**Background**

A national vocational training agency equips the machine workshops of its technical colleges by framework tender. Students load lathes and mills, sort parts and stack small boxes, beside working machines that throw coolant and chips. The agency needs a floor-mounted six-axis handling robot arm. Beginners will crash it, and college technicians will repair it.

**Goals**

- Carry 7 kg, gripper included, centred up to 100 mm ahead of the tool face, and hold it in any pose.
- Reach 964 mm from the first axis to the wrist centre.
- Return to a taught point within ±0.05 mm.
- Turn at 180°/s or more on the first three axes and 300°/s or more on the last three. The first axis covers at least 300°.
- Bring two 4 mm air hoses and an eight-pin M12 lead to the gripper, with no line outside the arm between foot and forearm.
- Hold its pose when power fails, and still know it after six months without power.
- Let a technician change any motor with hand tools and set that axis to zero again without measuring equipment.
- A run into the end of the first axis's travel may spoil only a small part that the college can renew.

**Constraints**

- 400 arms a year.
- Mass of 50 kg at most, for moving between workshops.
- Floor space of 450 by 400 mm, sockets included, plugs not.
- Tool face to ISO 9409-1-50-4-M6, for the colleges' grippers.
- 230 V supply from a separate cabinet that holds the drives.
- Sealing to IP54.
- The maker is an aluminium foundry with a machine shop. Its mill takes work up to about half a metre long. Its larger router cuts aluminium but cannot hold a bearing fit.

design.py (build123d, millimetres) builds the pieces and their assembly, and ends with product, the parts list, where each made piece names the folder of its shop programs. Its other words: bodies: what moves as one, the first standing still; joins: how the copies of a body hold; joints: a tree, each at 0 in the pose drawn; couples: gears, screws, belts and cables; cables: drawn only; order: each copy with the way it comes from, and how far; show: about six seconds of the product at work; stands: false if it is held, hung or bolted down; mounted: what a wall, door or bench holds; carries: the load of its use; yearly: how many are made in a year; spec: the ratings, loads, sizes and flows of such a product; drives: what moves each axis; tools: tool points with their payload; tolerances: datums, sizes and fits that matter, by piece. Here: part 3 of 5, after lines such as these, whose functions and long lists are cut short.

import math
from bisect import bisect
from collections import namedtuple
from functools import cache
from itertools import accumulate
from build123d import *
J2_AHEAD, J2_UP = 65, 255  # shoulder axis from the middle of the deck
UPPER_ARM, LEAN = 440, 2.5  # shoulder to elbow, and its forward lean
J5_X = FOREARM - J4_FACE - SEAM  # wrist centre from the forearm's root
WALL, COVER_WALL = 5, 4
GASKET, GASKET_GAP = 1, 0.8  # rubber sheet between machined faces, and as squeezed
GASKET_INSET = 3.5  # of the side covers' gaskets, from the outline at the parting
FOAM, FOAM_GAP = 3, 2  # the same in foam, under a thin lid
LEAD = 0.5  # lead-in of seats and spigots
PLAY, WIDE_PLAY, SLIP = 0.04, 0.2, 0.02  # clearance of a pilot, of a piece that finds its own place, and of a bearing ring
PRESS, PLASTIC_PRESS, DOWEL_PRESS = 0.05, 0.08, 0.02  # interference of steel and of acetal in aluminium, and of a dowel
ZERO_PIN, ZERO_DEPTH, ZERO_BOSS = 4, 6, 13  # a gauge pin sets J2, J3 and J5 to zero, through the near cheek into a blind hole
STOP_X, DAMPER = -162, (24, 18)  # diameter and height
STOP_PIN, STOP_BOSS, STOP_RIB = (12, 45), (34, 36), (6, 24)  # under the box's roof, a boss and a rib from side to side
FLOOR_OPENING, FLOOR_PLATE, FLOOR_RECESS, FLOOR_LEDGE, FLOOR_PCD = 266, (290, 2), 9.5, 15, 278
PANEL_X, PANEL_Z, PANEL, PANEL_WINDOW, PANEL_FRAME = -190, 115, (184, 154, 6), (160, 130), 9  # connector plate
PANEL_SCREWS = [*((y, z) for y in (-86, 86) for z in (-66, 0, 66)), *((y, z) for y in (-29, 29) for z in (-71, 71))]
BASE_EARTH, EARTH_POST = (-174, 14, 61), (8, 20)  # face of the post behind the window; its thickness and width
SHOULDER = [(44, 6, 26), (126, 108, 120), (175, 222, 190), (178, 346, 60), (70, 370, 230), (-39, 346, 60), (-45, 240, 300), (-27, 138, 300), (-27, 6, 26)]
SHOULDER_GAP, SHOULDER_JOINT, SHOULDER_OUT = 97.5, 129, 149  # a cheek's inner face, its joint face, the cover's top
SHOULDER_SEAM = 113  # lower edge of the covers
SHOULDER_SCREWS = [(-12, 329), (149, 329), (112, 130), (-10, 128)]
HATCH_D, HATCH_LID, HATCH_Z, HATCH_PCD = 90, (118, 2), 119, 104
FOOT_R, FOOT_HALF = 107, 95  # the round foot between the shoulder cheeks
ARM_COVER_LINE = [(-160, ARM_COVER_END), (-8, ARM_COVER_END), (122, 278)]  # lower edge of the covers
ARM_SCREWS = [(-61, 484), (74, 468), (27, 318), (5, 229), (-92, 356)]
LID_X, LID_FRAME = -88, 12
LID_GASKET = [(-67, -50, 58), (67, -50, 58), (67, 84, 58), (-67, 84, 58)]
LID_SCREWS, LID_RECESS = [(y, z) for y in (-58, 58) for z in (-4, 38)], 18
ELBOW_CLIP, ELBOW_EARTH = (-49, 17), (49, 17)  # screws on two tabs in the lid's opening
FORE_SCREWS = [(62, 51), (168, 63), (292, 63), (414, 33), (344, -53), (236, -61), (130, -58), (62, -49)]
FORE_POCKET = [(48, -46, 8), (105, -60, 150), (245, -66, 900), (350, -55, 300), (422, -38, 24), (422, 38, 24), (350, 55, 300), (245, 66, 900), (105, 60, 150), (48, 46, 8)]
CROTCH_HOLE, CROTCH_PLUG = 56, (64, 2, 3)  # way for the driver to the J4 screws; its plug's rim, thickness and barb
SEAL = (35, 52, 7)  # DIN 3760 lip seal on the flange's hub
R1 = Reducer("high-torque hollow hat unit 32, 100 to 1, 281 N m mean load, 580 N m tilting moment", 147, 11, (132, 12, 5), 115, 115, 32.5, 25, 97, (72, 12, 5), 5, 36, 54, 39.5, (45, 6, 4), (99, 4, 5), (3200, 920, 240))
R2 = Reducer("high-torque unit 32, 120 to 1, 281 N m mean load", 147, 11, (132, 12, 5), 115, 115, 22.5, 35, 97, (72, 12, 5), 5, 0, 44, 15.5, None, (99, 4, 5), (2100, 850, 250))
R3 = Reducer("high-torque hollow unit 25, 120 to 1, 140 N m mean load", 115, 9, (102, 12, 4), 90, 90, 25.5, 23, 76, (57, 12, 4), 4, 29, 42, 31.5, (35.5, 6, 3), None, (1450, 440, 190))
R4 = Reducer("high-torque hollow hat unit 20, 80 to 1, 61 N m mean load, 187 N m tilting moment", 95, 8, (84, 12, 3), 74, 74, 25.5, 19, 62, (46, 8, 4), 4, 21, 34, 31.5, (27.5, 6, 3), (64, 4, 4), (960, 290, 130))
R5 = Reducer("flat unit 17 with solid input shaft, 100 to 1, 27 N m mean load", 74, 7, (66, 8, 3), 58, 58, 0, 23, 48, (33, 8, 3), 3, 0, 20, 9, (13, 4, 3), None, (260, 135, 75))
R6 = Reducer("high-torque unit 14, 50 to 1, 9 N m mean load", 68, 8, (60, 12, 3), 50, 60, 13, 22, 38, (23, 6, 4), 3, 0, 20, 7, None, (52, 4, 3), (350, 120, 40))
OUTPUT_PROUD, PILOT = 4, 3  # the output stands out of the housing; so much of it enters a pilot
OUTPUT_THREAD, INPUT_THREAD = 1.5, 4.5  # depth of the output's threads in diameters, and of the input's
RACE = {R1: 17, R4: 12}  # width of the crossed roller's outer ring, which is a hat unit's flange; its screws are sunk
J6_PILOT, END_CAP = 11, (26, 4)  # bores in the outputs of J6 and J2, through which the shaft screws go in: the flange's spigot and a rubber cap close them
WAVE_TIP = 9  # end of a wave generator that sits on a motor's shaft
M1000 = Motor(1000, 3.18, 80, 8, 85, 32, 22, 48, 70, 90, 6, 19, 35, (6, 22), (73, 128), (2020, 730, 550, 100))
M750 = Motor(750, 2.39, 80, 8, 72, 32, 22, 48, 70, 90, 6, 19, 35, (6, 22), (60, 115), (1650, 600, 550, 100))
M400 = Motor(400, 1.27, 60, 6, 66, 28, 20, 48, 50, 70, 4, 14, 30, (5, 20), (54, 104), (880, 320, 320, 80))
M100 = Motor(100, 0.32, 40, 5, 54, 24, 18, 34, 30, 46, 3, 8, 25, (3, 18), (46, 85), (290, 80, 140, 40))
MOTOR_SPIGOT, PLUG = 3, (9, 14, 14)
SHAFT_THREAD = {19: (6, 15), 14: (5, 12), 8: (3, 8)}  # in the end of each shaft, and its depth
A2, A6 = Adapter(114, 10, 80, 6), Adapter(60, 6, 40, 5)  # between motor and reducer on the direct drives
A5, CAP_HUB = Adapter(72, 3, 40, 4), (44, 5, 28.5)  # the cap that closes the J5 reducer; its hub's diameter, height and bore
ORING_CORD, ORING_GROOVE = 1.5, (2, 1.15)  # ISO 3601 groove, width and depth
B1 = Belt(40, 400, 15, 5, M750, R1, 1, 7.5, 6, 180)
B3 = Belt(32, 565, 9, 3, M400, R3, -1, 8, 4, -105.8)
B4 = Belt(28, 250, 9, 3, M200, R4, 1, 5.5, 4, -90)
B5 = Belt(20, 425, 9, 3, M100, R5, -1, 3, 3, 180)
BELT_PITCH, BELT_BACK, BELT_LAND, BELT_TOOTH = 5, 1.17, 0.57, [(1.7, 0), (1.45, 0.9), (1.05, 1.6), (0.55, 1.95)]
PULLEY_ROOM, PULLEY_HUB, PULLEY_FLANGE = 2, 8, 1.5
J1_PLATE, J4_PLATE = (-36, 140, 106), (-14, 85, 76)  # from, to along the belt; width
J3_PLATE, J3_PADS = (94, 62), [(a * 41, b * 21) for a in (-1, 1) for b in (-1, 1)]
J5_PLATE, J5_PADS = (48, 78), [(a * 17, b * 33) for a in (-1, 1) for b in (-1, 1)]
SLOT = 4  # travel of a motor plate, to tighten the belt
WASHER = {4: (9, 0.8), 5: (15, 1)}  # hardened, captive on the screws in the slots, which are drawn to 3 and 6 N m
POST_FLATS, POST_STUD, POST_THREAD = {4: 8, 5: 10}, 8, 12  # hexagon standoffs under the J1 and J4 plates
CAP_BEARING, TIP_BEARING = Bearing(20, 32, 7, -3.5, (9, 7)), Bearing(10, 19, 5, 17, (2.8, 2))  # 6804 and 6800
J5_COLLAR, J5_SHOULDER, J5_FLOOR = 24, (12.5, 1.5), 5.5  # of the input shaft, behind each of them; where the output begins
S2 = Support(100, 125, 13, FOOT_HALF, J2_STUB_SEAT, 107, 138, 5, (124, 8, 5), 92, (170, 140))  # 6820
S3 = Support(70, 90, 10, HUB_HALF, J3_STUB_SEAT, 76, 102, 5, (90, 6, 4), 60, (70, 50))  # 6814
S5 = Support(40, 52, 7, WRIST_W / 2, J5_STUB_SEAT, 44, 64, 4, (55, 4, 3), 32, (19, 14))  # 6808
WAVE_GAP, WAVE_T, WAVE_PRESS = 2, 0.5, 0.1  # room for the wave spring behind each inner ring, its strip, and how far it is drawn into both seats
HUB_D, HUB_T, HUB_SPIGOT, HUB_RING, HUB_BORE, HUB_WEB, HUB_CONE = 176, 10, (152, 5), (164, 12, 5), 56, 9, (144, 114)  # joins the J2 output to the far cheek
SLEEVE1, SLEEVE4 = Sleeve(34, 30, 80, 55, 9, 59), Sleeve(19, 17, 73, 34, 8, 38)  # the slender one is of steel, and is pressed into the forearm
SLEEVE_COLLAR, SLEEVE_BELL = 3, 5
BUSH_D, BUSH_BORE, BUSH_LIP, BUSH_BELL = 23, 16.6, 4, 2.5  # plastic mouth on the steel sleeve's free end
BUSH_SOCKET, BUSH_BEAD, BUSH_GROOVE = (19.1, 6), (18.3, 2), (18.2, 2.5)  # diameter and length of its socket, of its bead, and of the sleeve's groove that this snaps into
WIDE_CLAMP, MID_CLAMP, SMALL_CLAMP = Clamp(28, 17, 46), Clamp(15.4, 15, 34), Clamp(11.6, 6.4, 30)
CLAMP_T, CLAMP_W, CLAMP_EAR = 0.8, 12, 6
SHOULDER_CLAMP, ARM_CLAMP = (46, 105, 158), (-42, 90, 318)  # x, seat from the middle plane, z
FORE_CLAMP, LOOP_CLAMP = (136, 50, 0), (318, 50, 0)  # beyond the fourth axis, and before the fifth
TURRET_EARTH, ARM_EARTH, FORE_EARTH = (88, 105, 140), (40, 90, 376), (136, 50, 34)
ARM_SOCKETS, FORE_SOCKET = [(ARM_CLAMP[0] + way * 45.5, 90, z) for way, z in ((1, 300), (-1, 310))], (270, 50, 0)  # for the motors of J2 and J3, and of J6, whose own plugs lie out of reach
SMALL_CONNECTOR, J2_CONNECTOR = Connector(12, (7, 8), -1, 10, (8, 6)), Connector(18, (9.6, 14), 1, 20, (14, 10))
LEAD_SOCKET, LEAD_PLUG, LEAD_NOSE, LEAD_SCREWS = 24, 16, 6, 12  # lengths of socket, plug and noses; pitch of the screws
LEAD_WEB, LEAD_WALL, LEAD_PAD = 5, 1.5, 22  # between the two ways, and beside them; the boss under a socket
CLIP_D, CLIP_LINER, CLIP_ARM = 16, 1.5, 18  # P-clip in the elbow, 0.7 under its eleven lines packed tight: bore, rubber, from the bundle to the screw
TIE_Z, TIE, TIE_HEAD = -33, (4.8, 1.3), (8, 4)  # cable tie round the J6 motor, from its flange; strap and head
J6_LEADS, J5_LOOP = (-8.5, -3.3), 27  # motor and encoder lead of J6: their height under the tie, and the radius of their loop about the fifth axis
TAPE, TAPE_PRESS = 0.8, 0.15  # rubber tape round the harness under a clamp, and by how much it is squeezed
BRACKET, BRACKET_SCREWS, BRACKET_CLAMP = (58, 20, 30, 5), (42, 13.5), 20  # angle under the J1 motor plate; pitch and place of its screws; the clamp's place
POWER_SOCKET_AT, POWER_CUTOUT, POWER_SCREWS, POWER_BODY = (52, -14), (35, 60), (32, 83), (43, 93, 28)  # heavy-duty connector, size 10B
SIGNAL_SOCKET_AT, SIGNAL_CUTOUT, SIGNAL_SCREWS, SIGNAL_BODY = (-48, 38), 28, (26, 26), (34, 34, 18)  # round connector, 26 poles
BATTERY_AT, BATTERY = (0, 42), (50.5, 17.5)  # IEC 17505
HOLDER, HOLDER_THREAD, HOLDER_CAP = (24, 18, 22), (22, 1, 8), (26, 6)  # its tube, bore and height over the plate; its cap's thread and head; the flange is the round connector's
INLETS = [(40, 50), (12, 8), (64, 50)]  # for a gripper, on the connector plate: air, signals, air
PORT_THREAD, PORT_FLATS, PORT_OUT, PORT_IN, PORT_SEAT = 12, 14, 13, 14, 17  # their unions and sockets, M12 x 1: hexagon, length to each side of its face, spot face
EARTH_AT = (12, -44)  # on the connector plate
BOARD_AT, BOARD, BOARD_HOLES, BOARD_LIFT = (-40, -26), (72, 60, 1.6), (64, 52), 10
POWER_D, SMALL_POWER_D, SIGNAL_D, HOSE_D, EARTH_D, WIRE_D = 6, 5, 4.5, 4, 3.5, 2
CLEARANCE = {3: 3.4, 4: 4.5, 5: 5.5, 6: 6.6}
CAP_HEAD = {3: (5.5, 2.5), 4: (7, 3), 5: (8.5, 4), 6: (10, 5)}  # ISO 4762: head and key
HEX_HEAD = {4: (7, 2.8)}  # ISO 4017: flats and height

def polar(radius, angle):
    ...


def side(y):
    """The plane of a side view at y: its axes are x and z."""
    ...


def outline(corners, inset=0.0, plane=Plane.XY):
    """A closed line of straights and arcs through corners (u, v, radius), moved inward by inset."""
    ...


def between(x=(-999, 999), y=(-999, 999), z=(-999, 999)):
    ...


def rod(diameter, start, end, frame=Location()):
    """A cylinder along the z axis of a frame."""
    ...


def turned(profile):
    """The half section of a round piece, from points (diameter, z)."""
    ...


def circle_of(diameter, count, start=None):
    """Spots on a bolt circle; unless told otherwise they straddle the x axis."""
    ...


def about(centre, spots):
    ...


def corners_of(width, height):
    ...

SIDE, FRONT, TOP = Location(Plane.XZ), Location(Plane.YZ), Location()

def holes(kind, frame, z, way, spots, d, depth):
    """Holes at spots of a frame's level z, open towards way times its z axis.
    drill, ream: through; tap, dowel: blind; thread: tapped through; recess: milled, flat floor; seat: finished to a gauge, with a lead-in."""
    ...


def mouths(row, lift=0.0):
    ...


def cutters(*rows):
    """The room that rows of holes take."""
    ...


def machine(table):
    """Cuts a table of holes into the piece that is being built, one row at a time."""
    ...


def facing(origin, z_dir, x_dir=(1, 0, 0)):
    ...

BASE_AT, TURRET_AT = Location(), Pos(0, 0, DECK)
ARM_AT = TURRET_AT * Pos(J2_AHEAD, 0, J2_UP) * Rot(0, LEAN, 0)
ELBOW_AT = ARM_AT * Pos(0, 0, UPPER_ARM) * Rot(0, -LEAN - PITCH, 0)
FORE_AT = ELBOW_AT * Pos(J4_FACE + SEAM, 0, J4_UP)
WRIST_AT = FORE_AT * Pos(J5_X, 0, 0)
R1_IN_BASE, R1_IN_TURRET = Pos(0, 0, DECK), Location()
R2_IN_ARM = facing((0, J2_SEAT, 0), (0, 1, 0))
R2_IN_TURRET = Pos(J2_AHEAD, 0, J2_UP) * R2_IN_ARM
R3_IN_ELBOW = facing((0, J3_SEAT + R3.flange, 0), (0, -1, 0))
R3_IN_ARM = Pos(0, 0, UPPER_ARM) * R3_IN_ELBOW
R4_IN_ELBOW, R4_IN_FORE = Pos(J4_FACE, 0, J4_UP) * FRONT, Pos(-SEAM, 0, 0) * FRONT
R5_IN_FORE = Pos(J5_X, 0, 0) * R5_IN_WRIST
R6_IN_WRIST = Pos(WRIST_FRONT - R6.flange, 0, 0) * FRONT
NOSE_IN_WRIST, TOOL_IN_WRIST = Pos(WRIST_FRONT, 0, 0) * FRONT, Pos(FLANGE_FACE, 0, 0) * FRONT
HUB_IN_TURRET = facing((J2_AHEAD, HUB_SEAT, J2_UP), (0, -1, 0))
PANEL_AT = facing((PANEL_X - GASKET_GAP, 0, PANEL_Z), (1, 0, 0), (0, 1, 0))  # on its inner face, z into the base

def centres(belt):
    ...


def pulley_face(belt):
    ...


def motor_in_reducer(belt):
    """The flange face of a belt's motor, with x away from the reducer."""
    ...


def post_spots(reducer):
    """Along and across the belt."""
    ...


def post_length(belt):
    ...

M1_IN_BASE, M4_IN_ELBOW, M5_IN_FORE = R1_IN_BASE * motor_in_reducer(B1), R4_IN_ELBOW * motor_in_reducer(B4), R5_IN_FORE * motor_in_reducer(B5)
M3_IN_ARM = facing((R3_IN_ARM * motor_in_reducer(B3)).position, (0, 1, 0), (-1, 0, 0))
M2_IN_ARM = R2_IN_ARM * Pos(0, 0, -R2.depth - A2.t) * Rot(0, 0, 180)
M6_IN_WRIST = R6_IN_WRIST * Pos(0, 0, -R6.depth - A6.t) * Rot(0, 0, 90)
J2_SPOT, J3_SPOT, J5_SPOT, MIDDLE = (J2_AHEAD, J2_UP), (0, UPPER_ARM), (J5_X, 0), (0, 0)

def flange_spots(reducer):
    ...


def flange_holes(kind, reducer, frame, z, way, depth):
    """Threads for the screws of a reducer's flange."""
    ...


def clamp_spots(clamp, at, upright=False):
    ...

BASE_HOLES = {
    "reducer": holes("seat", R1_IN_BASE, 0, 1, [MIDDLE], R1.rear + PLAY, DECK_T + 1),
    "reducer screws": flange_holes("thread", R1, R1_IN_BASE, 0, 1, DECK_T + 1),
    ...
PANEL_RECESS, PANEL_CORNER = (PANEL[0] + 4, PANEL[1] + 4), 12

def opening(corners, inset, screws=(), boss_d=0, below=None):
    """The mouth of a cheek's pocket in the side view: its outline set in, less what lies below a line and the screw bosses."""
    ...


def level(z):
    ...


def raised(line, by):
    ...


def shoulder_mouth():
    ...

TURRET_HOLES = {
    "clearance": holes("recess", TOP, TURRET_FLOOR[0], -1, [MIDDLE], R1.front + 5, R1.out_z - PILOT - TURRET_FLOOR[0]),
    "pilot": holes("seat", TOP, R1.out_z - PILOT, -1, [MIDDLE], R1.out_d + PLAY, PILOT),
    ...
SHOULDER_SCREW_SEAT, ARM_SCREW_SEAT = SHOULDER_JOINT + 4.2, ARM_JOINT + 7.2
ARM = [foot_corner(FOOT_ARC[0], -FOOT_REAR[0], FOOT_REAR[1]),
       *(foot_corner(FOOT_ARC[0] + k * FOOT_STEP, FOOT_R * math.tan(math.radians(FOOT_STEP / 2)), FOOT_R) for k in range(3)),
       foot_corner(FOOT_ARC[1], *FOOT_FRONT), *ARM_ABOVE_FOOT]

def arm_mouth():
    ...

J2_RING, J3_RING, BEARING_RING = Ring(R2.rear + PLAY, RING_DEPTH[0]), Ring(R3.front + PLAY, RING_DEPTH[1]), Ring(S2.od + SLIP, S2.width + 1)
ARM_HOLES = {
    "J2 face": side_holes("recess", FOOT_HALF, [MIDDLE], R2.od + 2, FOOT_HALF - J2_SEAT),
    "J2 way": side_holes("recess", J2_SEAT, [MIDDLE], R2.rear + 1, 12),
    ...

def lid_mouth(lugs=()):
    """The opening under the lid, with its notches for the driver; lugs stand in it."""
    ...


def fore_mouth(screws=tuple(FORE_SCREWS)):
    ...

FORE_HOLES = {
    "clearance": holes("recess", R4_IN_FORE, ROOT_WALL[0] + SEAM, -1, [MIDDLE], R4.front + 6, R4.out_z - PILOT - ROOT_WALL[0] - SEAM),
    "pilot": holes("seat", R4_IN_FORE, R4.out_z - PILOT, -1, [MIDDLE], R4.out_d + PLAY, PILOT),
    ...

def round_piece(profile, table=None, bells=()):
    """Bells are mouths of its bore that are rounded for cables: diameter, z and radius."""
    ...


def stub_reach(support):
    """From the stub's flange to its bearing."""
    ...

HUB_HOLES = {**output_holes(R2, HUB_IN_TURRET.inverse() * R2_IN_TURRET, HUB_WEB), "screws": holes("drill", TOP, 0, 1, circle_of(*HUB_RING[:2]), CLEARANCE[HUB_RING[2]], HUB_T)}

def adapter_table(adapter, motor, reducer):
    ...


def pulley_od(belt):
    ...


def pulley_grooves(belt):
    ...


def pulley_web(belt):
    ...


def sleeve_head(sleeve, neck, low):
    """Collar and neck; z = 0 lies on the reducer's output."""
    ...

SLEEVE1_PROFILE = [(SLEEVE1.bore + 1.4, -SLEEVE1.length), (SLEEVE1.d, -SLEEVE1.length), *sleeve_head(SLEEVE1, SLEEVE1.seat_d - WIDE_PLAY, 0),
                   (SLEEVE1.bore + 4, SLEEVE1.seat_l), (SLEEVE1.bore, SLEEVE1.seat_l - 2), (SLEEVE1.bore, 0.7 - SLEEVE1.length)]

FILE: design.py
SLEEVE4_PROFILE = [(SLEEVE4.bore, -SLEEVE4.length), (SLEEVE4.d - 1, -SLEEVE4.length), (SLEEVE4.d, 1 - SLEEVE4.length), *sleeve_head(SLEEVE4, SLEEVE4.seat_d + PRESS, WIDE_PLAY),
                   (SLEEVE4.bore, SLEEVE4.seat_l)]
BUSH_L, GROOVE_FROM = BUSH_SOCKET[1] + BUSH_BEAD[1], BUSH_SOCKET[1] - 0.1  # both from the sleeve's end
BUSH_PROFILE = [(BUSH_BORE, -BUSH_LIP), (BUSH_D - 0.6, -BUSH_LIP), (BUSH_D, 0.3 - BUSH_LIP), (BUSH_D, BUSH_L), (BUSH_BEAD[0] + 1, BUSH_L), (BUSH_BEAD[0], BUSH_L - 1), (BUSH_BEAD[0], 0), (BUSH_BORE, 0)]


def make_j1_sleeve():
    return round_piece(SLEEVE1_PROFILE)


def make_j4_sleeve():
    with BuildPart() as sleeve:
        add(round_piece(SLEEVE4_PROFILE, bells=[(SLEEVE4.bore, SLEEVE4.seat_l, SLEEVE_BELL)]))
        with BuildSketch(Plane.XY.offset(GROOVE_FROM - SLEEVE4.length)):
            Circle(SLEEVE4.d)
            Circle(BUSH_GROOVE[0] / 2, mode=Mode.SUBTRACT)
        extrude(amount=BUSH_GROOVE[1], mode=Mode.SUBTRACT)
    return sleeve.part


def make_j4_bush():
    with BuildPart() as bush:
        add(round_piece(BUSH_PROFILE, bells=[(BUSH_BORE, -BUSH_LIP, BUSH_BELL)]))
        add(rod(BUSH_SOCKET[0], 0, BUSH_SOCKET[1]), mode=Mode.SUBTRACT)
    return bush.part


# ======== Pieces cut from sheet. Each lies on z = 0.


def flat_piece(blank, thickness, table=None):
    with BuildPart() as piece:
        extrude(blank, amount=thickness, dir=(0, 0, 1))
        machine(table or {})
    return piece.part


def plate_blank(belt):
    """A motor plate about its motor's axis, with slots along the belt."""
    with BuildSketch() as blank:
        if belt.facing > 0:
            start, end, wide = {B1: J1_PLATE, B4: J4_PLATE}[belt]
            with Locations(((start + end) / 2 - centres(belt), 0)):
                RectangleRounded(end - start, wide, wide / 10)
            with Locations((-centres(belt), 0)):  # cable way
                Circle(belt.reducer.bore / 2 + 6, mode=Mode.SUBTRACT)
            spots, thread = about((-centres(belt), 0), post_spots(belt.reducer)), belt.reducer.rear_ring[2]
        else:
            size, spots = {B3: (J3_PLATE, J3_PADS), B5: (J5_PLATE, J5_PADS)}[belt]
            RectangleRounded(*size, 5)
            thread = 4
        Circle(belt.motor.pilot / 2 + 0.25, mode=Mode.SUBTRACT)
        with Locations(*spots):
            SlotCenterToCenter(SLOT, CLEARANCE[thread], rotation=90 * (belt is B3), mode=Mode.SUBTRACT)
    return blank.sketch


BRACKET_SPOTS = [(way * BRACKET_SCREWS[0] / 2, BRACKET_SCREWS[1]) for way in (-1, 1)]


def plate_table(belt):
    table = {"motor screws": holes("thread", TOP, 0, -1, circle_of(belt.motor.pcd, 4), belt.motor.screw, belt.plate)}
    if belt is B1:
        table["bracket screws"] = holes("thread", TOP, 0, -1, about((-centres(belt), -WIDE_CLAMP.high / 2), [(x, -y) for x, y in BRACKET_SPOTS]), 4, belt.plate)
    return table


def make_j1_motor_plate():
    return flat_piece(plate_blank(B1), B1.plate, plate_table(B1))


def make_j3_motor_plate():
    return flat_piece(plate_blank(B3), B3.plate, plate_table(B3))


def make_j4_motor_plate():
    return flat_piece(plate_blank(B4), B4.plate, plate_table(B4))


def make_j5_motor_plate():
    return flat_piece(plate_blank(B5), B5.plate, plate_table(B5))


def disc_blank(diameter, pcd, count, hole=0):
    with BuildSketch() as blank:
        Circle(diameter / 2)
        if hole:
            Circle(hole / 2, mode=Mode.SUBTRACT)
        with Locations(*circle_of(pcd, count)):
            Circle(CLEARANCE[4] / 2, mode=Mode.SUBTRACT)
    return blank.sketch


def make_floor_plate():
    return flat_piece(disc_blank(FLOOR_PLATE[0], FLOOR_PCD, 6), FLOOR_PLATE[1])


def make_turret_lid():
    return flat_piece(disc_blank(HATCH_LID[0], HATCH_PCD, 4), HATCH_LID[1])

def panel_blank():
    with BuildSketch() as blank:
        RectangleRounded(*PANEL[:2], PANEL_CORNER - 2)
        with Locations(POWER_SOCKET_AT):
            RectangleRounded(*POWER_CUTOUT, 2, mode=Mode.SUBTRACT)
        with Locations(SIGNAL_SOCKET_AT, BATTERY_AT):
            Circle(SIGNAL_CUTOUT / 2, mode=Mode.SUBTRACT)
    return blank.sketch


PANEL_HOLES = {name: holes("thread", TOP, 0 if way < 0 else PANEL[2], way, spots, thread, PANEL[2]) for name, way, spots, thread in (
    ("power socket", -1, about(POWER_SOCKET_AT, corners_of(*POWER_SCREWS)), 4),
    ("signal socket", -1, about(SIGNAL_SOCKET_AT, corners_of(*SIGNAL_SCREWS)), 3),
    ("board", 1, about(BOARD_AT, corners_of(*BOARD_HOLES)), 3),
    ("battery holder", -1, about(BATTERY_AT, corners_of(*SIGNAL_SCREWS)), 3),
    ("inlets", -1, INLETS, PORT_THREAD),
    ("earth", 1, [EARTH_AT], 4))}
PANEL_HOLES["screws"] = holes("drill", TOP, 0, -1, PANEL_SCREWS, CLEARANCE[4], PANEL[2])


def make_connector_plate():
    return flat_piece(panel_blank(), PANEL[2], PANEL_HOLES)


def gasket_blank(outside, inside, screws):
    with BuildSketch() as blank:
        add(outside)
        with Locations(*screws):
            Circle(5)
        add(inside, mode=Mode.SUBTRACT)
        with Locations(*screws):
            Circle(CLEARANCE[4] / 2, mode=Mode.SUBTRACT)
    return blank.sketch


def make_shoulder_gasket():
    return flat_piece(gasket_blank(opening(SHOULDER, GASKET_INSET, below=level(SHOULDER_SEAM + 0.3)), shoulder_mouth(), SHOULDER_SCREWS), GASKET)


def make_arm_gasket():
    return flat_piece(gasket_blank(opening(ARM, GASKET_INSET, below=raised(ARM_COVER_LINE, 0.3)), arm_mouth(), ARM_SCREWS), GASKET)


def make_forearm_gasket():
    return flat_piece(gasket_blank(opening(FORE_POCKET, -3.5), fore_mouth(), FORE_SCREWS), GASKET)


def make_panel_gasket():
    with BuildSketch() as outside:
        RectangleRounded(*PANEL[:2], PANEL_CORNER - 2)
    with BuildSketch() as inside:
        RectangleRounded(*PANEL_WINDOW, PANEL_CORNER)
    return flat_piece(gasket_blank(outside.sketch, inside.sketch, PANEL_SCREWS), GASKET)


def make_elbow_gasket():
    return flat_piece(gasket_blank(Face(outline(LID_GASKET)), lid_mouth(), LID_SCREWS), GASKET)


def make_hatch_gasket():
    return flat_piece(disc_blank(HATCH_LID[0], HATCH_PCD, 4, HATCH_D), FOAM)


def make_floor_gasket():
    return flat_piece(disc_blank(FLOOR_PLATE[0], FLOOR_PCD, 6, FLOOR_OPENING), FOAM)


def make_stop_damper():
    with BuildPart() as sleeve:
        with BuildSketch():
            Circle(DAMPER[0] / 2)
            Circle(STOP_PIN[0] / 2, mode=Mode.SUBTRACT)
        extrude(amount=DAMPER[1])
    return sleeve.part


def saddle_clamp(clamp):
    """A hat of strip over the cables; its ears lie along x."""
    t, half, end = CLAMP_T, clamp.inside / 2, clamp.pitch / 2 + CLAMP_EAR
    with BuildPart() as saddle:
        with BuildSketch(Plane.XZ) as section:
            right = [(half, clamp.high), (half, 0), (end, 0), (end, t), (half + t, t), (half + t, clamp.high + t)]
            Polygon(*right, *((-x, z) for x, z in reversed(right)), align=None)
            for corners, radius in (((right[0], right[4]), t), ((right[1], right[5]), 2 * t)):
                fillet([v for v in section.vertices() if (round(abs(v.X), 3), round(v.Y, 3)) in corners], radius)
        extrude(amount=CLAMP_W / 2, both=True)
        with GridLocations(clamp.pitch, 0, 2, 1):
            Hole(CLEARANCE[4] / 2)
    return saddle.part


def make_wide_clamp():
    return saddle_clamp(WIDE_CLAMP)


def make_mid_clamp():
    return saddle_clamp(MID_CLAMP)


def make_small_clamp():
    return saddle_clamp(SMALL_CLAMP)


BRACKET_HOLES = {"screws": holes("drill", TOP, 0, -1, BRACKET_SPOTS, CLEARANCE[4], BRACKET[3]),
                 "clamp screws": holes("thread", SIDE, 0, 1, clamp_spots(WIDE_CLAMP, (0, 0, BRACKET_CLAMP)), 4, BRACKET[3])}


def make_harness_bracket():
    long, foot, leg, wall = BRACKET
    with BuildPart() as bracket:
        with BuildSketch(Plane.YZ):
            Polygon((0, 0), (foot, 0), (foot, wall), (wall, wall), (wall, leg), (0, leg), align=None)
        extrude(amount=long / 2, both=True)
        machine(BRACKET_HOLES)
    return bracket.part


def make_encoder_board():
    with BuildPart() as board:
        with BuildSketch():
            Rectangle(*BOARD[:2])
            with Locations(*corners_of(*BOARD_HOLES)):
                Circle(1.6, mode=Mode.SUBTRACT)
        extrude(amount=BOARD[2])
    return board.part


# ======== Bought units


def housing_threads(reducer):
    """Tapped holes in a reducer's housing."""
    table = {}
    if reducer.rear_ring:
        pcd, count, thread = reducer.rear_ring
        belt = {R1: B1, R4: B4}.get(reducer)
        spots = post_spots(reducer) if belt else circle_of(pcd, count, 0)
        table["rear"] = holes("thread", Rot(0, 0, belt.heading if belt else 0), -reducer.depth, -1, spots, thread, 2 * thread + 1)
    if reducer is R6:
        table["flange"] = flange_holes("thread", reducer, TOP, reducer.flange, 1, reducer.flange)
    return table


def output_threads(reducer):
    pcd, count, thread = reducer.out_ring
    return {"output": holes("thread", TOP, reducer.out_z, 1, circle_of(pcd, count), thread, OUTPUT_THREAD * thread)}


def input_threads(reducer):
    return {"input": holes("thread", TOP, -reducer.in_z, -1, circle_of(*reducer.in_ring[:2]), reducer.in_ring[2], INPUT_THREAD)} if reducer.in_ring else {}


INPUT_COLLAR, OUTPUT_FLOOR, INSIDE_GAP = 12, 2, 0.3  # length of a hollow input's wide end; where the output begins; between a unit's parts


def input_size(reducer):
    """Diameter and upper end of the input inside its reducer."""
    if reducer is R5:
        return J5_COLLAR, TIP_BEARING.z - J5_SHOULDER[1]
    return (reducer.bore + 6, reducer.out_z - 1) if reducer.bore else (reducer.in_d, WAVE_TIP)


def output_floor(reducer):
    return J5_FLOOR if reducer is R5 else OUTPUT_FLOOR


@cache
def make_reducer_housing(reducer):
    """Circular spline and outer ring of the crossed roller bearing."""
    (shaft, _), top, adapter, wide = input_size(reducer), reducer.out_z - OUTPUT_PROUD, {R2: A2, R5: A5, R6: A6}.get(reducer), reducer.out_d + 2 * INSIDE_GAP
    race, spots, thread, floor = RACE.get(reducer, reducer.flange), flange_spots(reducer), reducer.ring[2], output_floor(reducer)
    rear = [(reducer.rear - 1, -reducer.depth), (reducer.rear, LEAD - reducer.depth), (reducer.rear, 0)] if reducer.depth else []
    with BuildPart() as housing:
        revolve(turned([(0, -reducer.depth), *rear, (reducer.od, 0), (reducer.od, race), (reducer.front, race), (reducer.front, top - LEAD), (reducer.front - 1, top),
                        (wide, top), (wide, floor), (0, floor)]), Axis.Z)
        Hole(shaft / 2 + INSIDE_GAP)
        if adapter:
            add(rod(adapter.spigot_d, -reducer.depth, adapter.spigot_l + LEAD - reducer.depth), mode=Mode.SUBTRACT)
        if reducer.bore:
            add(rod(reducer.in_d + 2 * INSIDE_GAP, -reducer.depth, INPUT_COLLAR + INSIDE_GAP - reducer.in_z), mode=Mode.SUBTRACT)
        machine(housing_threads(reducer))
        if reducer is not R6:
            machine({"flange": holes("drill", TOP, reducer.flange, 1, spots, thread + 0.5, reducer.flange)})
        if reducer in RACE:
            machine({"heads": holes("recess", TOP, race, 1, spots, CAP_HEAD[thread][0] + 1, race - reducer.flange)})
    return housing.part


@cache
def make_reducer_output(reducer):
    """Flexspline and inner ring."""
    (shaft, tip), floor = input_size(reducer), output_floor(reducer) + INSIDE_GAP
    with BuildPart() as output:
        revolve(turned([(0, floor), (reducer.out_d, floor), (reducer.out_d, reducer.out_z - LEAD), (reducer.out_d - 1, reducer.out_z), (0, reducer.out_z)]), Axis.Z)
        add(rod(shaft + 2 * INSIDE_GAP, floor, reducer.out_z if reducer.bore else tip + INSIDE_GAP), mode=Mode.SUBTRACT)
        if not reducer.bore:
            Hole({R2: END_CAP[0], R5: TIP_BEARING.od + SLIP, R6: J6_PILOT}[reducer] / 2)
        machine(output_threads(reducer))
        with Locations((reducer.out_ring[0] / 2, 0, reducer.out_z)):
            Hole((reducer.dowel + PLAY) / 2, reducer.dowel + 1)
    return output.part


def key_of(motor, start, end, play=0.0):
    """A parallel key on the +x side of a motor's shaft, or the keyway for it."""
    wide = motor.key[0]
    return between(x=(0, motor.shaft / 2 + 0.4 * wide + play), y=(-wide / 2, wide / 2), z=(start, end))


def shaft_end(reducer):
    """Where the shaft of a direct drive ends in its reducer."""
    motor, adapter = {R2: (M1000, A2), R6: (M100, A6)}[reducer]
    return motor.reach - reducer.depth - adapter.t


def shaft_thread(motor):
    return {"end": holes("thread", TOP, motor.reach, 1, [MIDDLE], *SHAFT_THREAD[motor.shaft])}


@cache
def make_reducer_input(reducer):
    """The wave generator on its shaft: with threads for a pulley, or bored and keyed for a motor. There a screw draws its web against the shaft's end, and takes the gear's thrust."""
    (shaft, tip), end, motor = input_size(reducer), -reducer.in_z, {R2: M1000, R6: M100}.get(reducer)
    with BuildPart() as wave:
        add(rod(shaft, CAP_BEARING.z + CAP_BEARING.width if reducer is R5 else end, tip))
        if reducer is R5:  # journals for its two bearings, k5
            add([rod(reducer.in_d, end, tip), rod(J5_SHOULDER[0], tip, TIP_BEARING.z), rod(TIP_BEARING.d, tip, TIP_BEARING.z + TIP_BEARING.width)])
            chamfer([wave.edges().filter_by(GeomType.CIRCLE).sort_by(Axis.Z)[k] for k in (0, -1)], 0.3)
        if motor:
            add([rod(motor.shaft, end, shaft_end(reducer)), key_of(motor, end, shaft_end(reducer), 0.2)], mode=Mode.SUBTRACT)
            Hole(CLEARANCE[SHAFT_THREAD[motor.shaft][0]] / 2)
        if reducer.bore:
            add(rod(reducer.in_d, end, end + INPUT_COLLAR))
            Hole(reducer.bore / 2)
        machine(input_threads(reducer))
    return wave.part


def make_end_cap():
    d, thick = END_CAP
    return round_piece([(0, -1), (d - 3, -1), (d - 3, -thick), (d - 1, -thick), (d, LEAD - thick), (d, 0), (0, 0)])


def motor_section(motor):
    """The square body, with its corners relieved for the screws."""
    with BuildSketch() as section:
        Rectangle(motor.frame, motor.frame)
        with PolarLocations(motor.pcd / 2 + 10, 4, start_angle=45):
            SlotCenterToCenter(20, CAP_HEAD[motor.screw][0] + 2, mode=Mode.SUBTRACT)
    return section.sketch


def plug_on(radius, z):
    return between(x=(radius - 3, radius + PLUG[0]), y=(-PLUG[1] / 2, PLUG[1] / 2), z=(-z - PLUG[2] / 2, -z + PLUG[2] / 2))


@cache
def make_motor_stator(motor):
    with BuildPart() as stator:
        with BuildSketch():
            Rectangle(motor.frame, motor.frame)
            Circle(motor.pcd / 2 + 1.25 * motor.screw, mode=Mode.INTERSECT)
            with Locations(*circle_of(motor.pcd, 4)):
                Circle(CLEARANCE[motor.screw] / 2, mode=Mode.SUBTRACT)
        extrude(amount=-motor.flange)
        extrude(Plane.XY.offset(-motor.flange) * motor_section(motor), amount=motor.flange - motor.stator, dir=(0, 0, 1))
        add([rod(motor.pilot, 0, MOTOR_SPIGOT - 0.5), plug_on(motor.frame / 2, motor.plugs[0])])
        add([rod(motor.shaft + 0.4, -motor.stator, MOTOR_SPIGOT), rod(motor.frame / 2 + 1, -motor.stator, -motor.flange - 4)], mode=Mode.SUBTRACT)
    return stator.part


@cache
def make_motor_rotor(motor):
    with BuildPart() as rotor:
        add([rod(motor.shaft, -motor.stator - motor.brake - 4, motor.reach), rod(motor.frame / 2, 0.5 - motor.stator, -motor.flange - 4.5)])
        add(key_of(motor, motor.reach - 2 - motor.key[1], motor.reach - 2))
        machine(shaft_thread(motor))
    return rotor.part


@cache
def make_motor_brake(motor):
    with BuildPart() as brake:
        extrude(Plane.XY.offset(-motor.stator) * motor_section(motor), amount=-motor.brake, dir=(0, 0, 1))
        Hole(motor.shaft / 2 + 0.2, motor.stator + motor.brake)
    return brake.part


@cache
def make_motor_encoder(motor):
    face = -motor.stator - motor.brake
    with BuildPart() as encoder:
        add(rod(motor.cap, face - motor.encoder, face))
        fillet(encoder.edges().group_by(Axis.Z)[0], 3)
        add(plug_on(motor.cap / 2, motor.plugs[1]))
        add(rod(motor.shaft + 0.4, face - 5, face), mode=Mode.SUBTRACT)
    return encoder.part


def set_screw_hole(belt):
    """Over the key of a motor's pulley."""
    return holes("thread", FRONT, belt.motor.shaft / 2 + 8, 1, [(0, PULLEY_HUB / 2)], 4, 8 - 0.4 * belt.motor.key[0])


@cache
def make_motor_pulley(belt):
    """Flanged, with a keyed hub whose end lies on z = 0."""
    od, bore, low = pulley_od(belt), belt.motor.shaft, PULLEY_HUB + PULLEY_FLANGE
    high = low + pulley_face(belt)
    with BuildPart() as pulley:
        add(rod(od, low, high))
        extrude(pulley_grooves(belt), amount=high, mode=Mode.SUBTRACT)
        add([rod(bore + 16, 0, PULLEY_HUB), rod(od + 5, PULLEY_HUB, low), rod(od + 5, high, high + PULLEY_FLANGE)])
        add([rod(bore, 0, 40), key_of(belt.motor, 0, 40, 0.2), *cutters(set_screw_hole(belt))], mode=Mode.SUBTRACT)
    return pulley.part


def post_threads(belt):
    return {"plate": holes("thread", TOP, post_length(belt), 1, [MIDDLE], belt.reducer.rear_ring[2], POST_THREAD)}


@cache
def make_post(belt):
    """A hexagon standoff; its stud, below z = 0, goes into the reducer."""
    thread = belt.reducer.rear_ring[2]
    with BuildPart() as post:
        with BuildSketch():
            RegularPolygon(POST_FLATS[thread] / 2, 6, major_radius=False)
        extrude(amount=post_length(belt))
        revolve(turned([(0, -POST_STUD), (0.77 * thread, -POST_STUD), (thread, 0.12 * thread - POST_STUD), (thread, 0), (0, 0)]), Axis.Z)
        machine(post_threads(belt))
    return post.part


def make_belt(belt):
    """Round the reducer's pulley at the origin and the motor's on the x axis."""
    radius, run = belt.teeth * BELT_PITCH / (2 * math.pi), centres(belt)
    quarter = math.pi * radius / 2

    def point(s, out):
        s = (s + quarter) % belt.length
        far, s = s >= belt.length / 2, s % (belt.length / 2)
        x, y = polar(radius + out, 270 - math.degrees(s / radius)) if s < 2 * quarter else (s - 2 * quarter, radius + out)
        return (run - x, -y) if far else (x, y)

    flank = [(-u, deep) for u, deep in BELT_TOOTH] + BELT_TOOTH[::-1]
    with BuildPart() as loop:
        with BuildSketch():
            with Locations((run / 2, 0)):
                SlotCenterToCenter(run, 2 * (radius + BELT_BACK))
            add(Face(Wire.make_polygon([point(k * BELT_PITCH + u, -BELT_LAND - deep) for k in range(belt.length // BELT_PITCH) for u, deep in flank])), mode=Mode.SUBTRACT)
        extrude(amount=belt.width / 2, both=True)
    return loop.part


def bearing_ring(support, inner, outer):
    pitch, ball = (support.d + support.od) / 2, (support.od - support.d) / 4
    with BuildPart() as ring:
        with BuildSketch(Plane.XZ) as section:
            with Locations(((inner + outer) / 4, support.width / 2)):
                Rectangle((outer - inner) / 2, support.width)
            chamfer(section.vertices(), 0.3)
            with Locations((pitch / 2, support.width / 2)):
                Circle(0.52 * ball, mode=Mode.SUBTRACT)
        revolve(axis=Axis.Z)
    return ring.part


def make_bearing_outer(support):
    return bearing_ring(support, support.od - 0.35 * (support.od - support.d), support.od)


def make_bearing_inner(support):
    return bearing_ring(support, support.d, support.d + 0.35 * (support.od - support.d))


def make_bearing_balls(support):
    pitch, ball = (support.d + support.od) / 2, (support.od - support.d) / 4
    with BuildPart() as balls:
        revolve(turned([(pitch + a * 0.35 * ball, support.width / 2 + b * ball) for a, b in ((-1, -0.2), (1, -0.2), (1, 0.6), (-1, 0.6))]), Axis.Z)  # cage
        with Locations((0, 0, support.width / 2)):
            with PolarLocations(pitch / 2, min(24, int(2 * pitch / ball))):
                Sphere(ball / 2)
    return balls.part


def make_wave_spring(support):
    """Takes up the fork's tolerance behind an inner ring. z = 0 lies midway between its seats."""
    waves, rise = support.d // 14 + 1, (WAVE_GAP - WAVE_T) / 2 + WAVE_PRESS
    turns = [30 * k / waves for k in range(12 * waves)]
    rims = [Edge.make_spline([(*polar(d / 2, a), rise * math.cos(math.radians(waves * a)) - WAVE_T / 2) for a in turns], periodic=True) for d in (support.d + 0.5, support.shoulder - 1)]
    with BuildPart() as spring:
        extrude(Face.make_surface_from_curves(*rims), amount=WAVE_T, dir=(0, 0, 1))
    return spring.part


def make_crotch_plug():
    """A rubber blanking grommet, whose barb springs out behind the wall."""
    rim, thick, barb = CROTCH_PLUG
    wall = WALL + 1.4
    return round_piece([(0, 0), (CROTCH_HOLE - 6, 0), (CROTCH_HOLE - 6, -wall - barb), (CROTCH_HOLE - 2, -wall - barb), (CROTCH_HOLE + 3, -wall), (CROTCH_HOLE, -wall), (CROTCH_HOLE, 0), (rim, 0), (rim - 2, thick), (0, thick)])


def make_lip_seal():
    shaft, od, wide = SEAL
    return round_piece([(shaft + 3, wide), (shaft + 3, 0.7 * wide), (shaft, 0.28 * wide), (shaft + 3.2, 0.05 * wide), (shaft + 5, 0.2 * wide), (shaft + 5, 0.72 * wide), (od - 4.6, 0.72 * wide),
                        (od - 4, 0), (od - 1, 0), (od, 0.7), (od, wide - 0.7), (od - 1, wide)])


def oring_bore(adapter):
    return adapter.spigot_d - 2 * ORING_GROOVE[1]


def make_oring(adapter):
    with BuildPart() as ring:
        Torus((oring_bore(adapter) + ORING_CORD) / 2, ORING_CORD / 2)
    return ring.part


@cache
def make_dowel(d, length=None):
    length = length or 2 * d
    return round_piece([(0, 0), (0.8 * d, 0), (d, 0.1 * d), (d, length - 0.1 * d), (0.8 * d, length), (0, length)])


def make_zero_plug():
    """Closes a guide for the gauge pin."""
    return round_piece([(0, -4), (ZERO_PIN - 1, -4), (ZERO_PIN, -3), (ZERO_PIN, 0), (ZERO_PIN + 3, 0), (ZERO_PIN + 3, 2), (0, 2)])


@cache
def make_screw(thread, length, washer=False):
    """ISO 4762, or the same with a captive washer; z = 0 bears on the work."""
    (head, key), (wide, lift) = CAP_HEAD[thread], WASHER[thread] if washer else (0, 0)
    under = [(wide, 0), (wide, lift)] * washer
    with BuildPart() as screw:
        revolve(turned([(0, lift - length), (0.77 * thread, lift - length), (thread, 0.12 * thread + lift - length), (thread, 0), *under, (head, lift), (head, 0.9 * thread + lift),
                        (0.9 * head, thread + lift), (0, thread + lift)]), Axis.Z)
        with BuildSketch(Plane.XY.offset(thread + lift)):
            RegularPolygon(key / 2, 6, major_radius=False)
        extrude(amount=-0.55 * thread, mode=Mode.SUBTRACT)
    return screw.part


@cache
def make_bolt(thread, length):
    """ISO 4017, for a spanner from the side; z = 0 bears on the work."""
    flats, high = HEX_HEAD[thread]
    with BuildPart() as bolt:
        with BuildSketch():
            RegularPolygon(flats / 2, 6, major_radius=False)
        extrude(amount=high)
        revolve(turned([(0, -length), (0.77 * thread, -length), (thread, 0.12 * thread - length), (thread, 0), (0, 0)]), Axis.Z)
    return bolt.part


SET_SCREW = (4, 5, 2)  # ISO 4026: thread, length, key


@cache
def make_set_screw():
    thread, length, key = SET_SCREW
    with BuildPart() as screw:
        revolve(turned([(0, -length), (2.5, -length), (thread, 0.75 - length), (thread, 0), (0, 0)]), Axis.Z)
        with BuildSketch():
            RegularPolygon(key / 2, 6, major_radius=False)
        extrude(amount=-2.5, mode=Mode.SUBTRACT)
    return screw.part


SOCKET_FLANGE, SOCKET_INSIDE = 5, 16


def make_power_socket():
    """Its flange lies on z = 0 and its hood points down; the terminals stand inside the base."""
    wide, long, high = POWER_BODY
    with BuildPart() as socket:
        with BuildSketch():
            RectangleRounded(wide, long, 4)
            with Locations(*corners_of(*POWER_SCREWS)):
                Circle(CLEARANCE[4] / 2, mode=Mode.SUBTRACT)
        extrude(amount=-SOCKET_FLANGE)
        with BuildSketch():
            RectangleRounded(wide, long - 20, 4)
        extrude(amount=-high)
        with BuildSketch(Plane.XY.offset(-high)):
            RectangleRounded(wide - 8, long - 28, 2)
            with GridLocations(6, 7, 5, 8):
                Circle(0.8, mode=Mode.SUBTRACT)
        extrude(amount=10, mode=Mode.SUBTRACT)
        with BuildSketch():
            RectangleRounded(POWER_CUTOUT[0] - 2, POWER_CUTOUT[1] - 2, 2)
        extrude(amount=SOCKET_INSIDE + GASKET_GAP)
    return socket.part


def make_signal_socket():
    wide, long, high = SIGNAL_BODY
    with BuildPart() as socket:
        with BuildSketch():
            RectangleRounded(wide, long, 3)
            with Locations(*corners_of(*SIGNAL_SCREWS)):
                Circle(CLEARANCE[3] / 2, mode=Mode.SUBTRACT)
        extrude(amount=-SOCKET_FLANGE)
        add(rod(SIGNAL_CUTOUT - 1, -high, SOCKET_INSIDE + GASKET_GAP))
        with BuildSketch(Plane.XY.offset(-high)):
            Circle(SIGNAL_CUTOUT / 2 - 2.5)
            with HexLocations(1.9, 5, 4):
                Circle(0.5, mode=Mode.SUBTRACT)
        extrude(amount=9, mode=Mode.SUBTRACT)
    return socket.part


def socket_gasket(size, cutout, screws, thread):
    """Flat rubber under a socket's flange, sold with it."""
    with BuildSketch() as blank:
        RectangleRounded(*size[:2], thread)
        add(cutout, mode=Mode.SUBTRACT)
        with Locations(*corners_of(*screws)):
            Circle(CLEARANCE[thread] / 2, mode=Mode.SUBTRACT)
    return flat_piece(blank.sketch, GASKET)


def make_power_socket_gasket():
    return socket_gasket(POWER_BODY, RectangleRounded(*POWER_CUTOUT, 2), POWER_SCREWS, 4)


def make_signal_socket_gasket():
    return socket_gasket(SIGNAL_BODY, Circle(SIGNAL_CUTOUT / 2), SIGNAL_SCREWS, 3)


def make_battery():
    long, d = BATTERY
    with BuildPart() as cell:
        Cylinder(d / 2, long, align=(Align.CENTER, Align.CENTER, Align.MIN))
        fillet(cell.edges().filter_by(GeomType.CIRCLE), 0.8)
    return cell.part


HOLDER_FLOOR = HOLDER_THREAD[2] - HOLDER[2] + BATTERY[0]
HOLDER_END = HOLDER_FLOOR + 4


def make_battery_holder():
    """Its flange lies on z = 0 and its mouth points down. Its contact spring is not drawn"""
    (tube, bore, high), (thread, _, deep) = HOLDER, HOLDER_THREAD
    with BuildPart() as holder:
        with BuildSketch():
            RectangleRounded(*SIGNAL_BODY[:2], 3)
            with Locations(*corners_of(*SIGNAL_SCREWS)):
                Circle(CLEARANCE[3] / 2, mode=Mode.SUBTRACT)
        extrude(amount=-SOCKET_FLANGE)
        add([rod(HOLDER_CAP[0], -high, 0), rod(tube, 0, HOLDER_END)])
        add([rod(bore, -high, HOLDER_FLOOR), rod(thread, -high, deep + 1 - high)], mode=Mode.SUBTRACT)
    return holder.part


def make_battery_cap():
    """z = 0 lies on the holder's mouth."""
    (thread, _, deep), (head, thick) = HOLDER_THREAD, HOLDER_CAP
    with BuildPart() as cap:
        revolve(turned([(0, -thick), (head - 2, -thick), (head, 1 - thick), (head, 0), (thread, 0), (thread, deep - LEAD), (thread - 1, deep), (0, deep)]), Axis.Z)
        with Locations((0, 0, -thick)):  # slot for a coin
            Box(head - 8, 2.2, 5, mode=Mode.SUBTRACT)
    return cap.part


def port(bore, head):
    """A body with a hexagon, screwed into a wall whose outer face is z = 0; head is the diameter of what stands above."""
    with BuildPart() as fitting:
        with BuildSketch():
            RegularPolygon(PORT_FLATS / 2, 6, major_radius=False)
        extrude(amount=4)
        add([rod(head, 4, PORT_OUT), rod(PORT_THREAD, -PORT_IN + 5, 0), rod(PORT_THREAD - 2, -PORT_IN, -PORT_IN + 5)])
        add(rod(bore, 3, PORT_OUT), mode=Mode.SUBTRACT)
    return fitting.part


@cache
def make_air_union():
    with BuildPart() as union:
        add(port(HOSE_D, PORT_THREAD - 2))
        Hole(HOSE_D / 2 - 0.7)
    return union.part


@cache
def make_gripper_socket():
    with BuildPart() as socket:
        add(port(PORT_THREAD - 2, PORT_THREAD))
        add(rod(PORT_THREAD - 4, 3, PORT_OUT - 1))
        with Locations((0, 0, PORT_OUT - 1)):
            with PolarLocations(2.75, 8):
                Hole(0.4, 6)
    return socket.part


def lead_ways(connector):
    """The motor lead's way and the encoder lead's, one to each side of the screws: middle, width and height."""
    return [(way * (LEAD_WEB + wide) / 2, wide, high) for way, (wide, high) in ((connector.hand, connector.nose), (-connector.hand, SMALL_CONNECTOR.nose))]


def lead_noses(connector):
    return [between(x=(LEAD_SOCKET / 2 - LEAD_NOSE, LEAD_SOCKET / 2), y=(y - wide / 2, y + wide / 2), z=((connector.high - high) / 2, (connector.high + high) / 2)) for y, wide, high in lead_ways(connector)]


def lead_plan(connector, x, long):
    motor, encoder = connector.nose[0], SMALL_CONNECTOR.nose[0]
    with BuildSketch() as plan:
        with Locations((x, connector.hand * (motor - encoder) / 2)):
            RectangleRounded(long, motor + encoder + LEAD_WEB + 2 * LEAD_WALL, 1)
    return plan.sketch


@cache
def make_lead_socket(connector):
    """It stands on z = 0 and is open towards +x. Its two ways are keyed."""
    with BuildPart() as socket:
        extrude(lead_plan(connector, 0, LEAD_SOCKET), amount=connector.high)
        with GridLocations(LEAD_SCREWS, 0, 2, 1):
            Hole(CLEARANCE[3] / 2)
        add(lead_noses(connector), mode=Mode.SUBTRACT)
    return socket.part


@cache
def make_lead_plug(connector):
    with BuildPart() as plug:
        extrude(lead_plan(connector, (LEAD_SOCKET + LEAD_PLUG) / 2, LEAD_PLUG), amount=connector.high)
        add(lead_noses(connector))
    return plug.part


CLIP_UP = CLIP_D / 2 + CLIP_LINER + CLAMP_T


def make_clip_band():
    """Drawn closed. Its legs lie on z = 0 with the screw at the origin, and the bundle runs along y."""
    with BuildPart() as band:
        with BuildSketch(Plane.XZ):
            with Locations((CLIP_ARM, CLIP_UP)):
                Circle(CLIP_UP)
            Polygon((-CLAMP_EAR, 0), (CLIP_ARM, 0), (CLIP_ARM, 2 * CLAMP_T), (-CLAMP_EAR, 2 * CLAMP_T), align=None)
            with Locations((CLIP_ARM, CLIP_UP)):
                Circle(CLIP_UP - CLAMP_T, mode=Mode.SUBTRACT)
        extrude(amount=CLAMP_W / 2, both=True)
        Hole(CLEARANCE[5] / 2)
    return band.part


def make_clip_liner():
    with BuildPart() as liner:
        with BuildSketch(Plane.XZ):
            with Locations((CLIP_ARM, CLIP_UP)):
                Circle(CLIP_D / 2 + CLIP_LINER)
                Circle(CLIP_D / 2, mode=Mode.SUBTRACT)
        extrude(amount=CLAMP_W / 2, both=True)
    return liner.part


def make_cable_tie():
    """Round the J6 motor, in whose frame it is drawn, and over both leads on its +y side."""
    half, (wide, thick), (low, high) = M100.frame / 2, TIE, J6_LEADS
    flat = half - (CAP_HEAD[M100.screw][0] + 2) / math.sqrt(2)
    inside = [(half, -flat), (half, flat), (flat, half), (high + 2, half + SMALL_POWER_D), (low - 2.5, half + SMALL_POWER_D), (-half, flat + 1), (-half, -flat), (-flat, -half), (flat, -half)]
    with BuildPart() as tie:
        with BuildSketch():
            Polygon(*inside, align=None)
            offset(amount=thick)
            with Locations((-half - TIE_HEAD[1] / 2, 0)):
                Rectangle(TIE_HEAD[1], TIE_HEAD[0])
            Polygon(*inside, align=None, mode=Mode.SUBTRACT)
        extrude(amount=wide / 2, both=True)
    return tie.part


def make_tape(clamp):
    """Wound round the harness where a clamp squeezes it."""
    wide, high = clamp.inside + 2 * TAPE_PRESS, clamp.high + 2 * TAPE_PRESS
    with BuildPart() as wrap:
        with BuildSketch(Plane.XZ):
            with Locations((0, clamp.high / 2)):
                RectangleRounded(wide, high, 2 * TAPE)
                RectangleRounded(wide - 2 * TAPE, high - 2 * TAPE, TAPE, mode=Mode.SUBTRACT)
        extrude(amount=CLAMP_W / 2, both=True)
    return wrap.part


def make_board_spacer():
    return round_piece([(3.2, 0), (6, 0), (6, BOARD_LIFT), (3.2, BOARD_LIFT)])


LUG_T, LUG_BARREL = 1, (8, 17, 5.6)
LOCK_WASHER = (4.1, 7.6, 0.9)  # DIN 127 B, M4, pressed flat


def make_lock_washer():
    bore, od, thick = LOCK_WASHER
    return round_piece([(bore, 0), (od, 0), (od, thick), (bore, thick)])


def make_earth_terminal():
    start, end, wide = LUG_BARREL
    with BuildPart() as lug:
        with BuildSketch():
            Circle(4)
            Rectangle(4, start + 2, align=(Align.CENTER, Align.MIN))
            Circle(2.15, mode=Mode.SUBTRACT)
        extrude(amount=LUG_T)
        add(rod(wide, start, end, facing((0, 0, wide / 2), (0, 1, 0))))
    return lug.part


# ======== Where everything stands in the robot

R1_AT, R2_AT, R3_AT = R1_IN_BASE, ARM_AT * R2_IN_ARM, ARM_AT * R3_IN_ARM
R4_AT, R5_AT, R6_AT = ELBOW_AT * R4_IN_ELBOW, FORE_AT * R5_IN_FORE, WRIST_AT * R6_IN_WRIST
OUT2_AT, OUT3_AT = TURRET_AT * R2_IN_TURRET, ELBOW_AT * R3_IN_ELBOW  # these two outputs stand turned against their housings
M1_AT, M2_AT, M3_AT = M1_IN_BASE, ARM_AT * M2_IN_ARM, ARM_AT * M3_IN_ARM
M4_AT, M5_AT, M6_AT = ELBOW_AT * M4_IN_ELBOW, FORE_AT * M5_IN_FORE, WRIST_AT * M6_IN_WRIST
A2_AT, A6_AT = R2_AT * Pos(0, 0, -R2.depth), R6_AT * Pos(0, 0, -R6.depth)
HUB_AT, NOSE_AT, TOOL_AT = TURRET_AT * HUB_IN_TURRET, WRIST_AT * NOSE_IN_WRIST, WRIST_AT * TOOL_IN_WRIST
STUB2_AT = TURRET_AT * facing((J2_AHEAD, -S2.seat, J2_UP), (0, 1, 0))

STUB3_AT = ARM_AT * facing((0, -S3.seat, UPPER_ARM), (0, 1, 0))
STUB5_AT = FORE_AT * facing((J5_X, -S5.seat, 0), (0, 1, 0))
BEARING2_AT, BEARING3_AT, BEARING5_AT = (at * Pos(0, 0, stub_reach(support)) for at, support in ((STUB2_AT, S2), (STUB3_AT, S3), (STUB5_AT, S5)))
CAP_BEARING_AT, TIP_BEARING_AT = R5_AT * Pos(0, 0, CAP_BEARING.z), R5_AT * Pos(0, 0, TIP_BEARING.z)
GUIDE_AT = ARM_AT * facing((0, BEARING_RING.depth - FOOT_HALF, 0), (0, 1, 0))
J2_RING_AT, J3_RING_AT, BEARING_RING_AT = (ARM_AT * mouths(ARM_HOLES[name], -ARM_HOLES[name].depth)[0] for name in ("J2 ring", "J3 ring", "bearing ring"))
PLATE_AT = PANEL_AT * Pos(0, 0, -PANEL[2])
BOARD_PLACE = PANEL_AT * Pos(*BOARD_AT, BOARD_LIFT)
FLIP, FAR, NEAR = Rot(180, 0, 0), Pos(0, GASKET_GAP, 0), Pos(0, -GASKET_GAP, 0)
BRACKET_AT = Pos(0, WIDE_CLAMP.high / 2, M1_AT.position.Z) * Rot(0, 180, 0)
HOLDER_AT = PLATE_AT * Pos(*BATTERY_AT, -GASKET_GAP)
CLIP_AT = ELBOW_AT * facing((LID_X, *ELBOW_CLIP), (-1, 0, 0), (0, 1, 0))
INLET_PLACES, OUTLET_PLACES = [PLATE_AT * place for place in mouths(PANEL_HOLES["inlets"])], [FORE_AT * place for place in mouths(FORE_HOLES["outlets"])]
PLUG_PLACES = [link * mouths(table["zero guide"])[0] for link, table in ((TURRET_AT, TURRET_HOLES), (ARM_AT, ARM_HOLES), (FORE_AT, FORE_HOLES))]
BELT_ON = {B1: R1_AT, B3: R3_AT, B4: R4_AT, B5: R5_AT}


def input_at(belt):
    return BELT_ON[belt] * Rot(0, 0, belt.heading)


def pulley_at(belt):
    return input_at(belt) * Pos(0, 0, -belt.reducer.in_z) * FLIP


def rotor_at(belt):
    """On a belt with an odd number of teeth the motor's pulley stands half a tooth on."""
    return BELT_ON[belt] * motor_in_reducer(belt) * Rot(0, 0, 180 / belt.teeth * (belt.length // BELT_PITCH % 2))


def motor_pulley_at(belt):
    return rotor_at(belt) * Pos(0, 0, belt.gap)


def set_screw_at(belt):
    row = set_screw_hole(belt)
    return motor_pulley_at(belt) * mouths(row, SET_SCREW[1] - row.depth)[0]


def posts_at(belt):
    return [BELT_ON[belt] * place for place in mouths(housing_threads(belt.reducer)["rear"])]


def post_ends(belt):
    """The threads in the posts' free ends, seen from the reducer."""
    row = housing_threads(belt.reducer)["rear"]
    return row._replace(points=[p + row.out * post_length(belt) for p in row.points], depth=POST_THREAD)


def dowel_at(reducer, output):
    return output * Pos(reducer.out_ring[0] / 2, 0, reducer.out_z - reducer.dowel)


def gasket_at(link, joint):
    """In the gap outside a joint face at y = joint."""
    return link * Location(side(joint + math.copysign(GASKET_GAP / 2, joint) + GASKET / 2))


def clamp_at(link, at, turn=0):
    return link * SIDE * Pos(at[0], at[2], at[1]) * Rot(0, 0, turn)


CLAMP_PLACES = [clamp_at(BRACKET_AT, (0, 0, BRACKET_CLAMP)), clamp_at(TURRET_AT, SHOULDER_CLAMP), clamp_at(ARM_AT, ARM_CLAMP), clamp_at(FORE_AT, FORE_CLAMP, 90), clamp_at(FORE_AT, LOOP_CLAMP, 90)]
SOCKET_PLACES = [*(clamp_at(ARM_AT, at, -90) for at in ARM_SOCKETS), clamp_at(FORE_AT, FORE_SOCKET)]
EARTH_PLACES = [PANEL_AT * Pos(*EARTH_AT), facing(BASE_EARTH, (-1, 0, 0), (0, 0, 1)), clamp_at(TURRET_AT, TURRET_EARTH), clamp_at(ARM_AT, ARM_EARTH, 75),
                ELBOW_AT * facing((LID_X, *ELBOW_EARTH), (-1, 0, 0), (0, 0, 1)) * Rot(0, 0, -135), clamp_at(FORE_AT, FORE_EARTH, -90)]
ONWARD_PLACES = [EARTH_PLACES[k] * Pos(0, 0, LUG_T) * Rot(0, 0, turn) for k, turn in ((2, 90), (3, 65), (4, -90))]  # on turret, upper arm and elbow, the terminal of the wire that goes on
WASHER_PLACES = [place * Pos(0, 0, LUG_T * count) for place, count in zip(EARTH_PLACES, (1, 1, 2, 2, 2, 1))]

# Screws: the body that they move with, the frame and the row of their threads, what they pass through before these, and how far their tips may stand out behind.
# All socket screws are class 12.9. All but the earth screws go in with medium thread locker, which also seals the holes that are tapped through.
Fixing = namedtuple("Fixing", "body frame threads grip washer hexagon proud", defaults=(False, False, 0))
FIXINGS = {
    "J1 reducer screw": Fixing("base", BASE_AT, BASE_HOLES["reducer screws"], R1.flange),
    "J1 plate screw": Fixing("base", R1_AT, post_ends(B1), B1.plate, True),
    "J1 motor screw": Fixing("base", M1_AT, plate_table(B1)["motor screws"], M750.flange, proud=2),  # they take the whole thread of the plate
    "J1 pulley screw": Fixing("J1 input", input_at(B1), input_threads(R1)["input"], pulley_web(B1)),
    "Bracket screw": Fixing("base", M1_AT, plate_table(B1)["bracket screws"], BRACKET[3]),
    "Base clamp screw": Fixing("base", BRACKET_AT, BRACKET_HOLES["clamp screws"], CLAMP_T),
    "Floor screw": Fixing("base", BASE_AT, BASE_HOLES["floor screws"], FOAM_GAP + FLOOR_PLATE[1]),
    "Panel screw": Fixing("base", BASE_AT, BASE_HOLES["panel screws"], GASKET_GAP + PANEL[2]),
    "Power socket screw": Fixing("base", PLATE_AT, PANEL_HOLES["power socket"], GASKET_GAP + SOCKET_FLANGE),
    "Signal socket screw": Fixing("base", PLATE_AT, PANEL_HOLES["signal socket"], GASKET_GAP + SOCKET_FLANGE),
    "Board screw": Fixing("base", PLATE_AT, PANEL_HOLES["board"], BOARD_LIFT + BOARD[2]),
    "Battery holder screw": Fixing("base", PLATE_AT, PANEL_HOLES["battery holder"], GASKET_GAP + SOCKET_FLANGE),
    "Earth screw": Fixing("base", PLATE_AT, PANEL_HOLES["earth"], LUG_T + LOCK_WASHER[2]),
    "Base earth screw": Fixing("base", BASE_AT, BASE_HOLES["earth screw"], LUG_T + LOCK_WASHER[2]),
    "Turret earth screw": Fixing("turret", TURRET_AT, TURRET_HOLES["earth screw"], 2 * LUG_T + LOCK_WASHER[2]),
    "J1 output screw": Fixing("turret", R1_AT, output_threads(R1)["output"], TURRET_HOLES["output screws"].depth),
    "Turret lid screw": Fixing("turret", TURRET_AT, TURRET_HOLES["hatch screws"], FOAM_GAP + HATCH_LID[1], hexagon=True),  # a spanner reaches them under the upper arm
    "J2 output screw": Fixing("turret", OUT2_AT, output_threads(R2)["output"], HUB_HOLES["output screws"].depth),
    "J2 hub screw": Fixing("turret", TURRET_AT, TURRET_HOLES["hub screws"], HUB_T),
    "J2 stub screw": Fixing("turret", TURRET_AT, TURRET_HOLES["stub screws"], S2.flange_t),
    "Shoulder clamp screw": Fixing("turret", TURRET_AT, TURRET_HOLES["clamp screws"], CLAMP_T),
    "Far shoulder cover screw": Fixing("turret", TURRET_AT, TURRET_HOLES["far cover"], SHOULDER_SCREW_SEAT - SHOULDER_JOINT + GASKET_GAP),
    "Near shoulder cover screw": Fixing("turret", TURRET_AT, TURRET_HOLES["near cover"], SHOULDER_SCREW_SEAT - SHOULDER_JOINT + GASKET_GAP),
    "J2 reducer screw": Fixing("upper arm", ARM_AT, ARM_HOLES["J2 screws"], R2.flange),
    "J2 adapter screw": Fixing("upper arm", R2_AT, housing_threads(R2)["rear"], A2.t),
    "J2 motor screw": Fixing("upper arm", A2_AT, adapter_table(A2, M1000, R2)["motor screws"], M1000.flange),
    "J2 shaft screw": Fixing("J2 input", M2_AT, shaft_thread(M1000)["end"], WAVE_TIP - shaft_end(R2)),
    "J3 reducer screw": Fixing("upper arm", ARM_AT, ARM_HOLES["J3 screws"], R3.flange),
    "J3 plate screw": Fixing("upper arm", ARM_AT, ARM_HOLES["motor screws"], B3.plate, True),
    "J3 motor screw": Fixing("upper arm", M3_AT, plate_table(B3)["motor screws"], M400.flange),
    "J3 pulley screw": Fixing("J3 input", input_at(B3), input_threads(R3)["input"], pulley_web(B3)),
    "J3 stub screw": Fixing("upper arm", ARM_AT, ARM_HOLES["stub screws"], S3.flange_t),
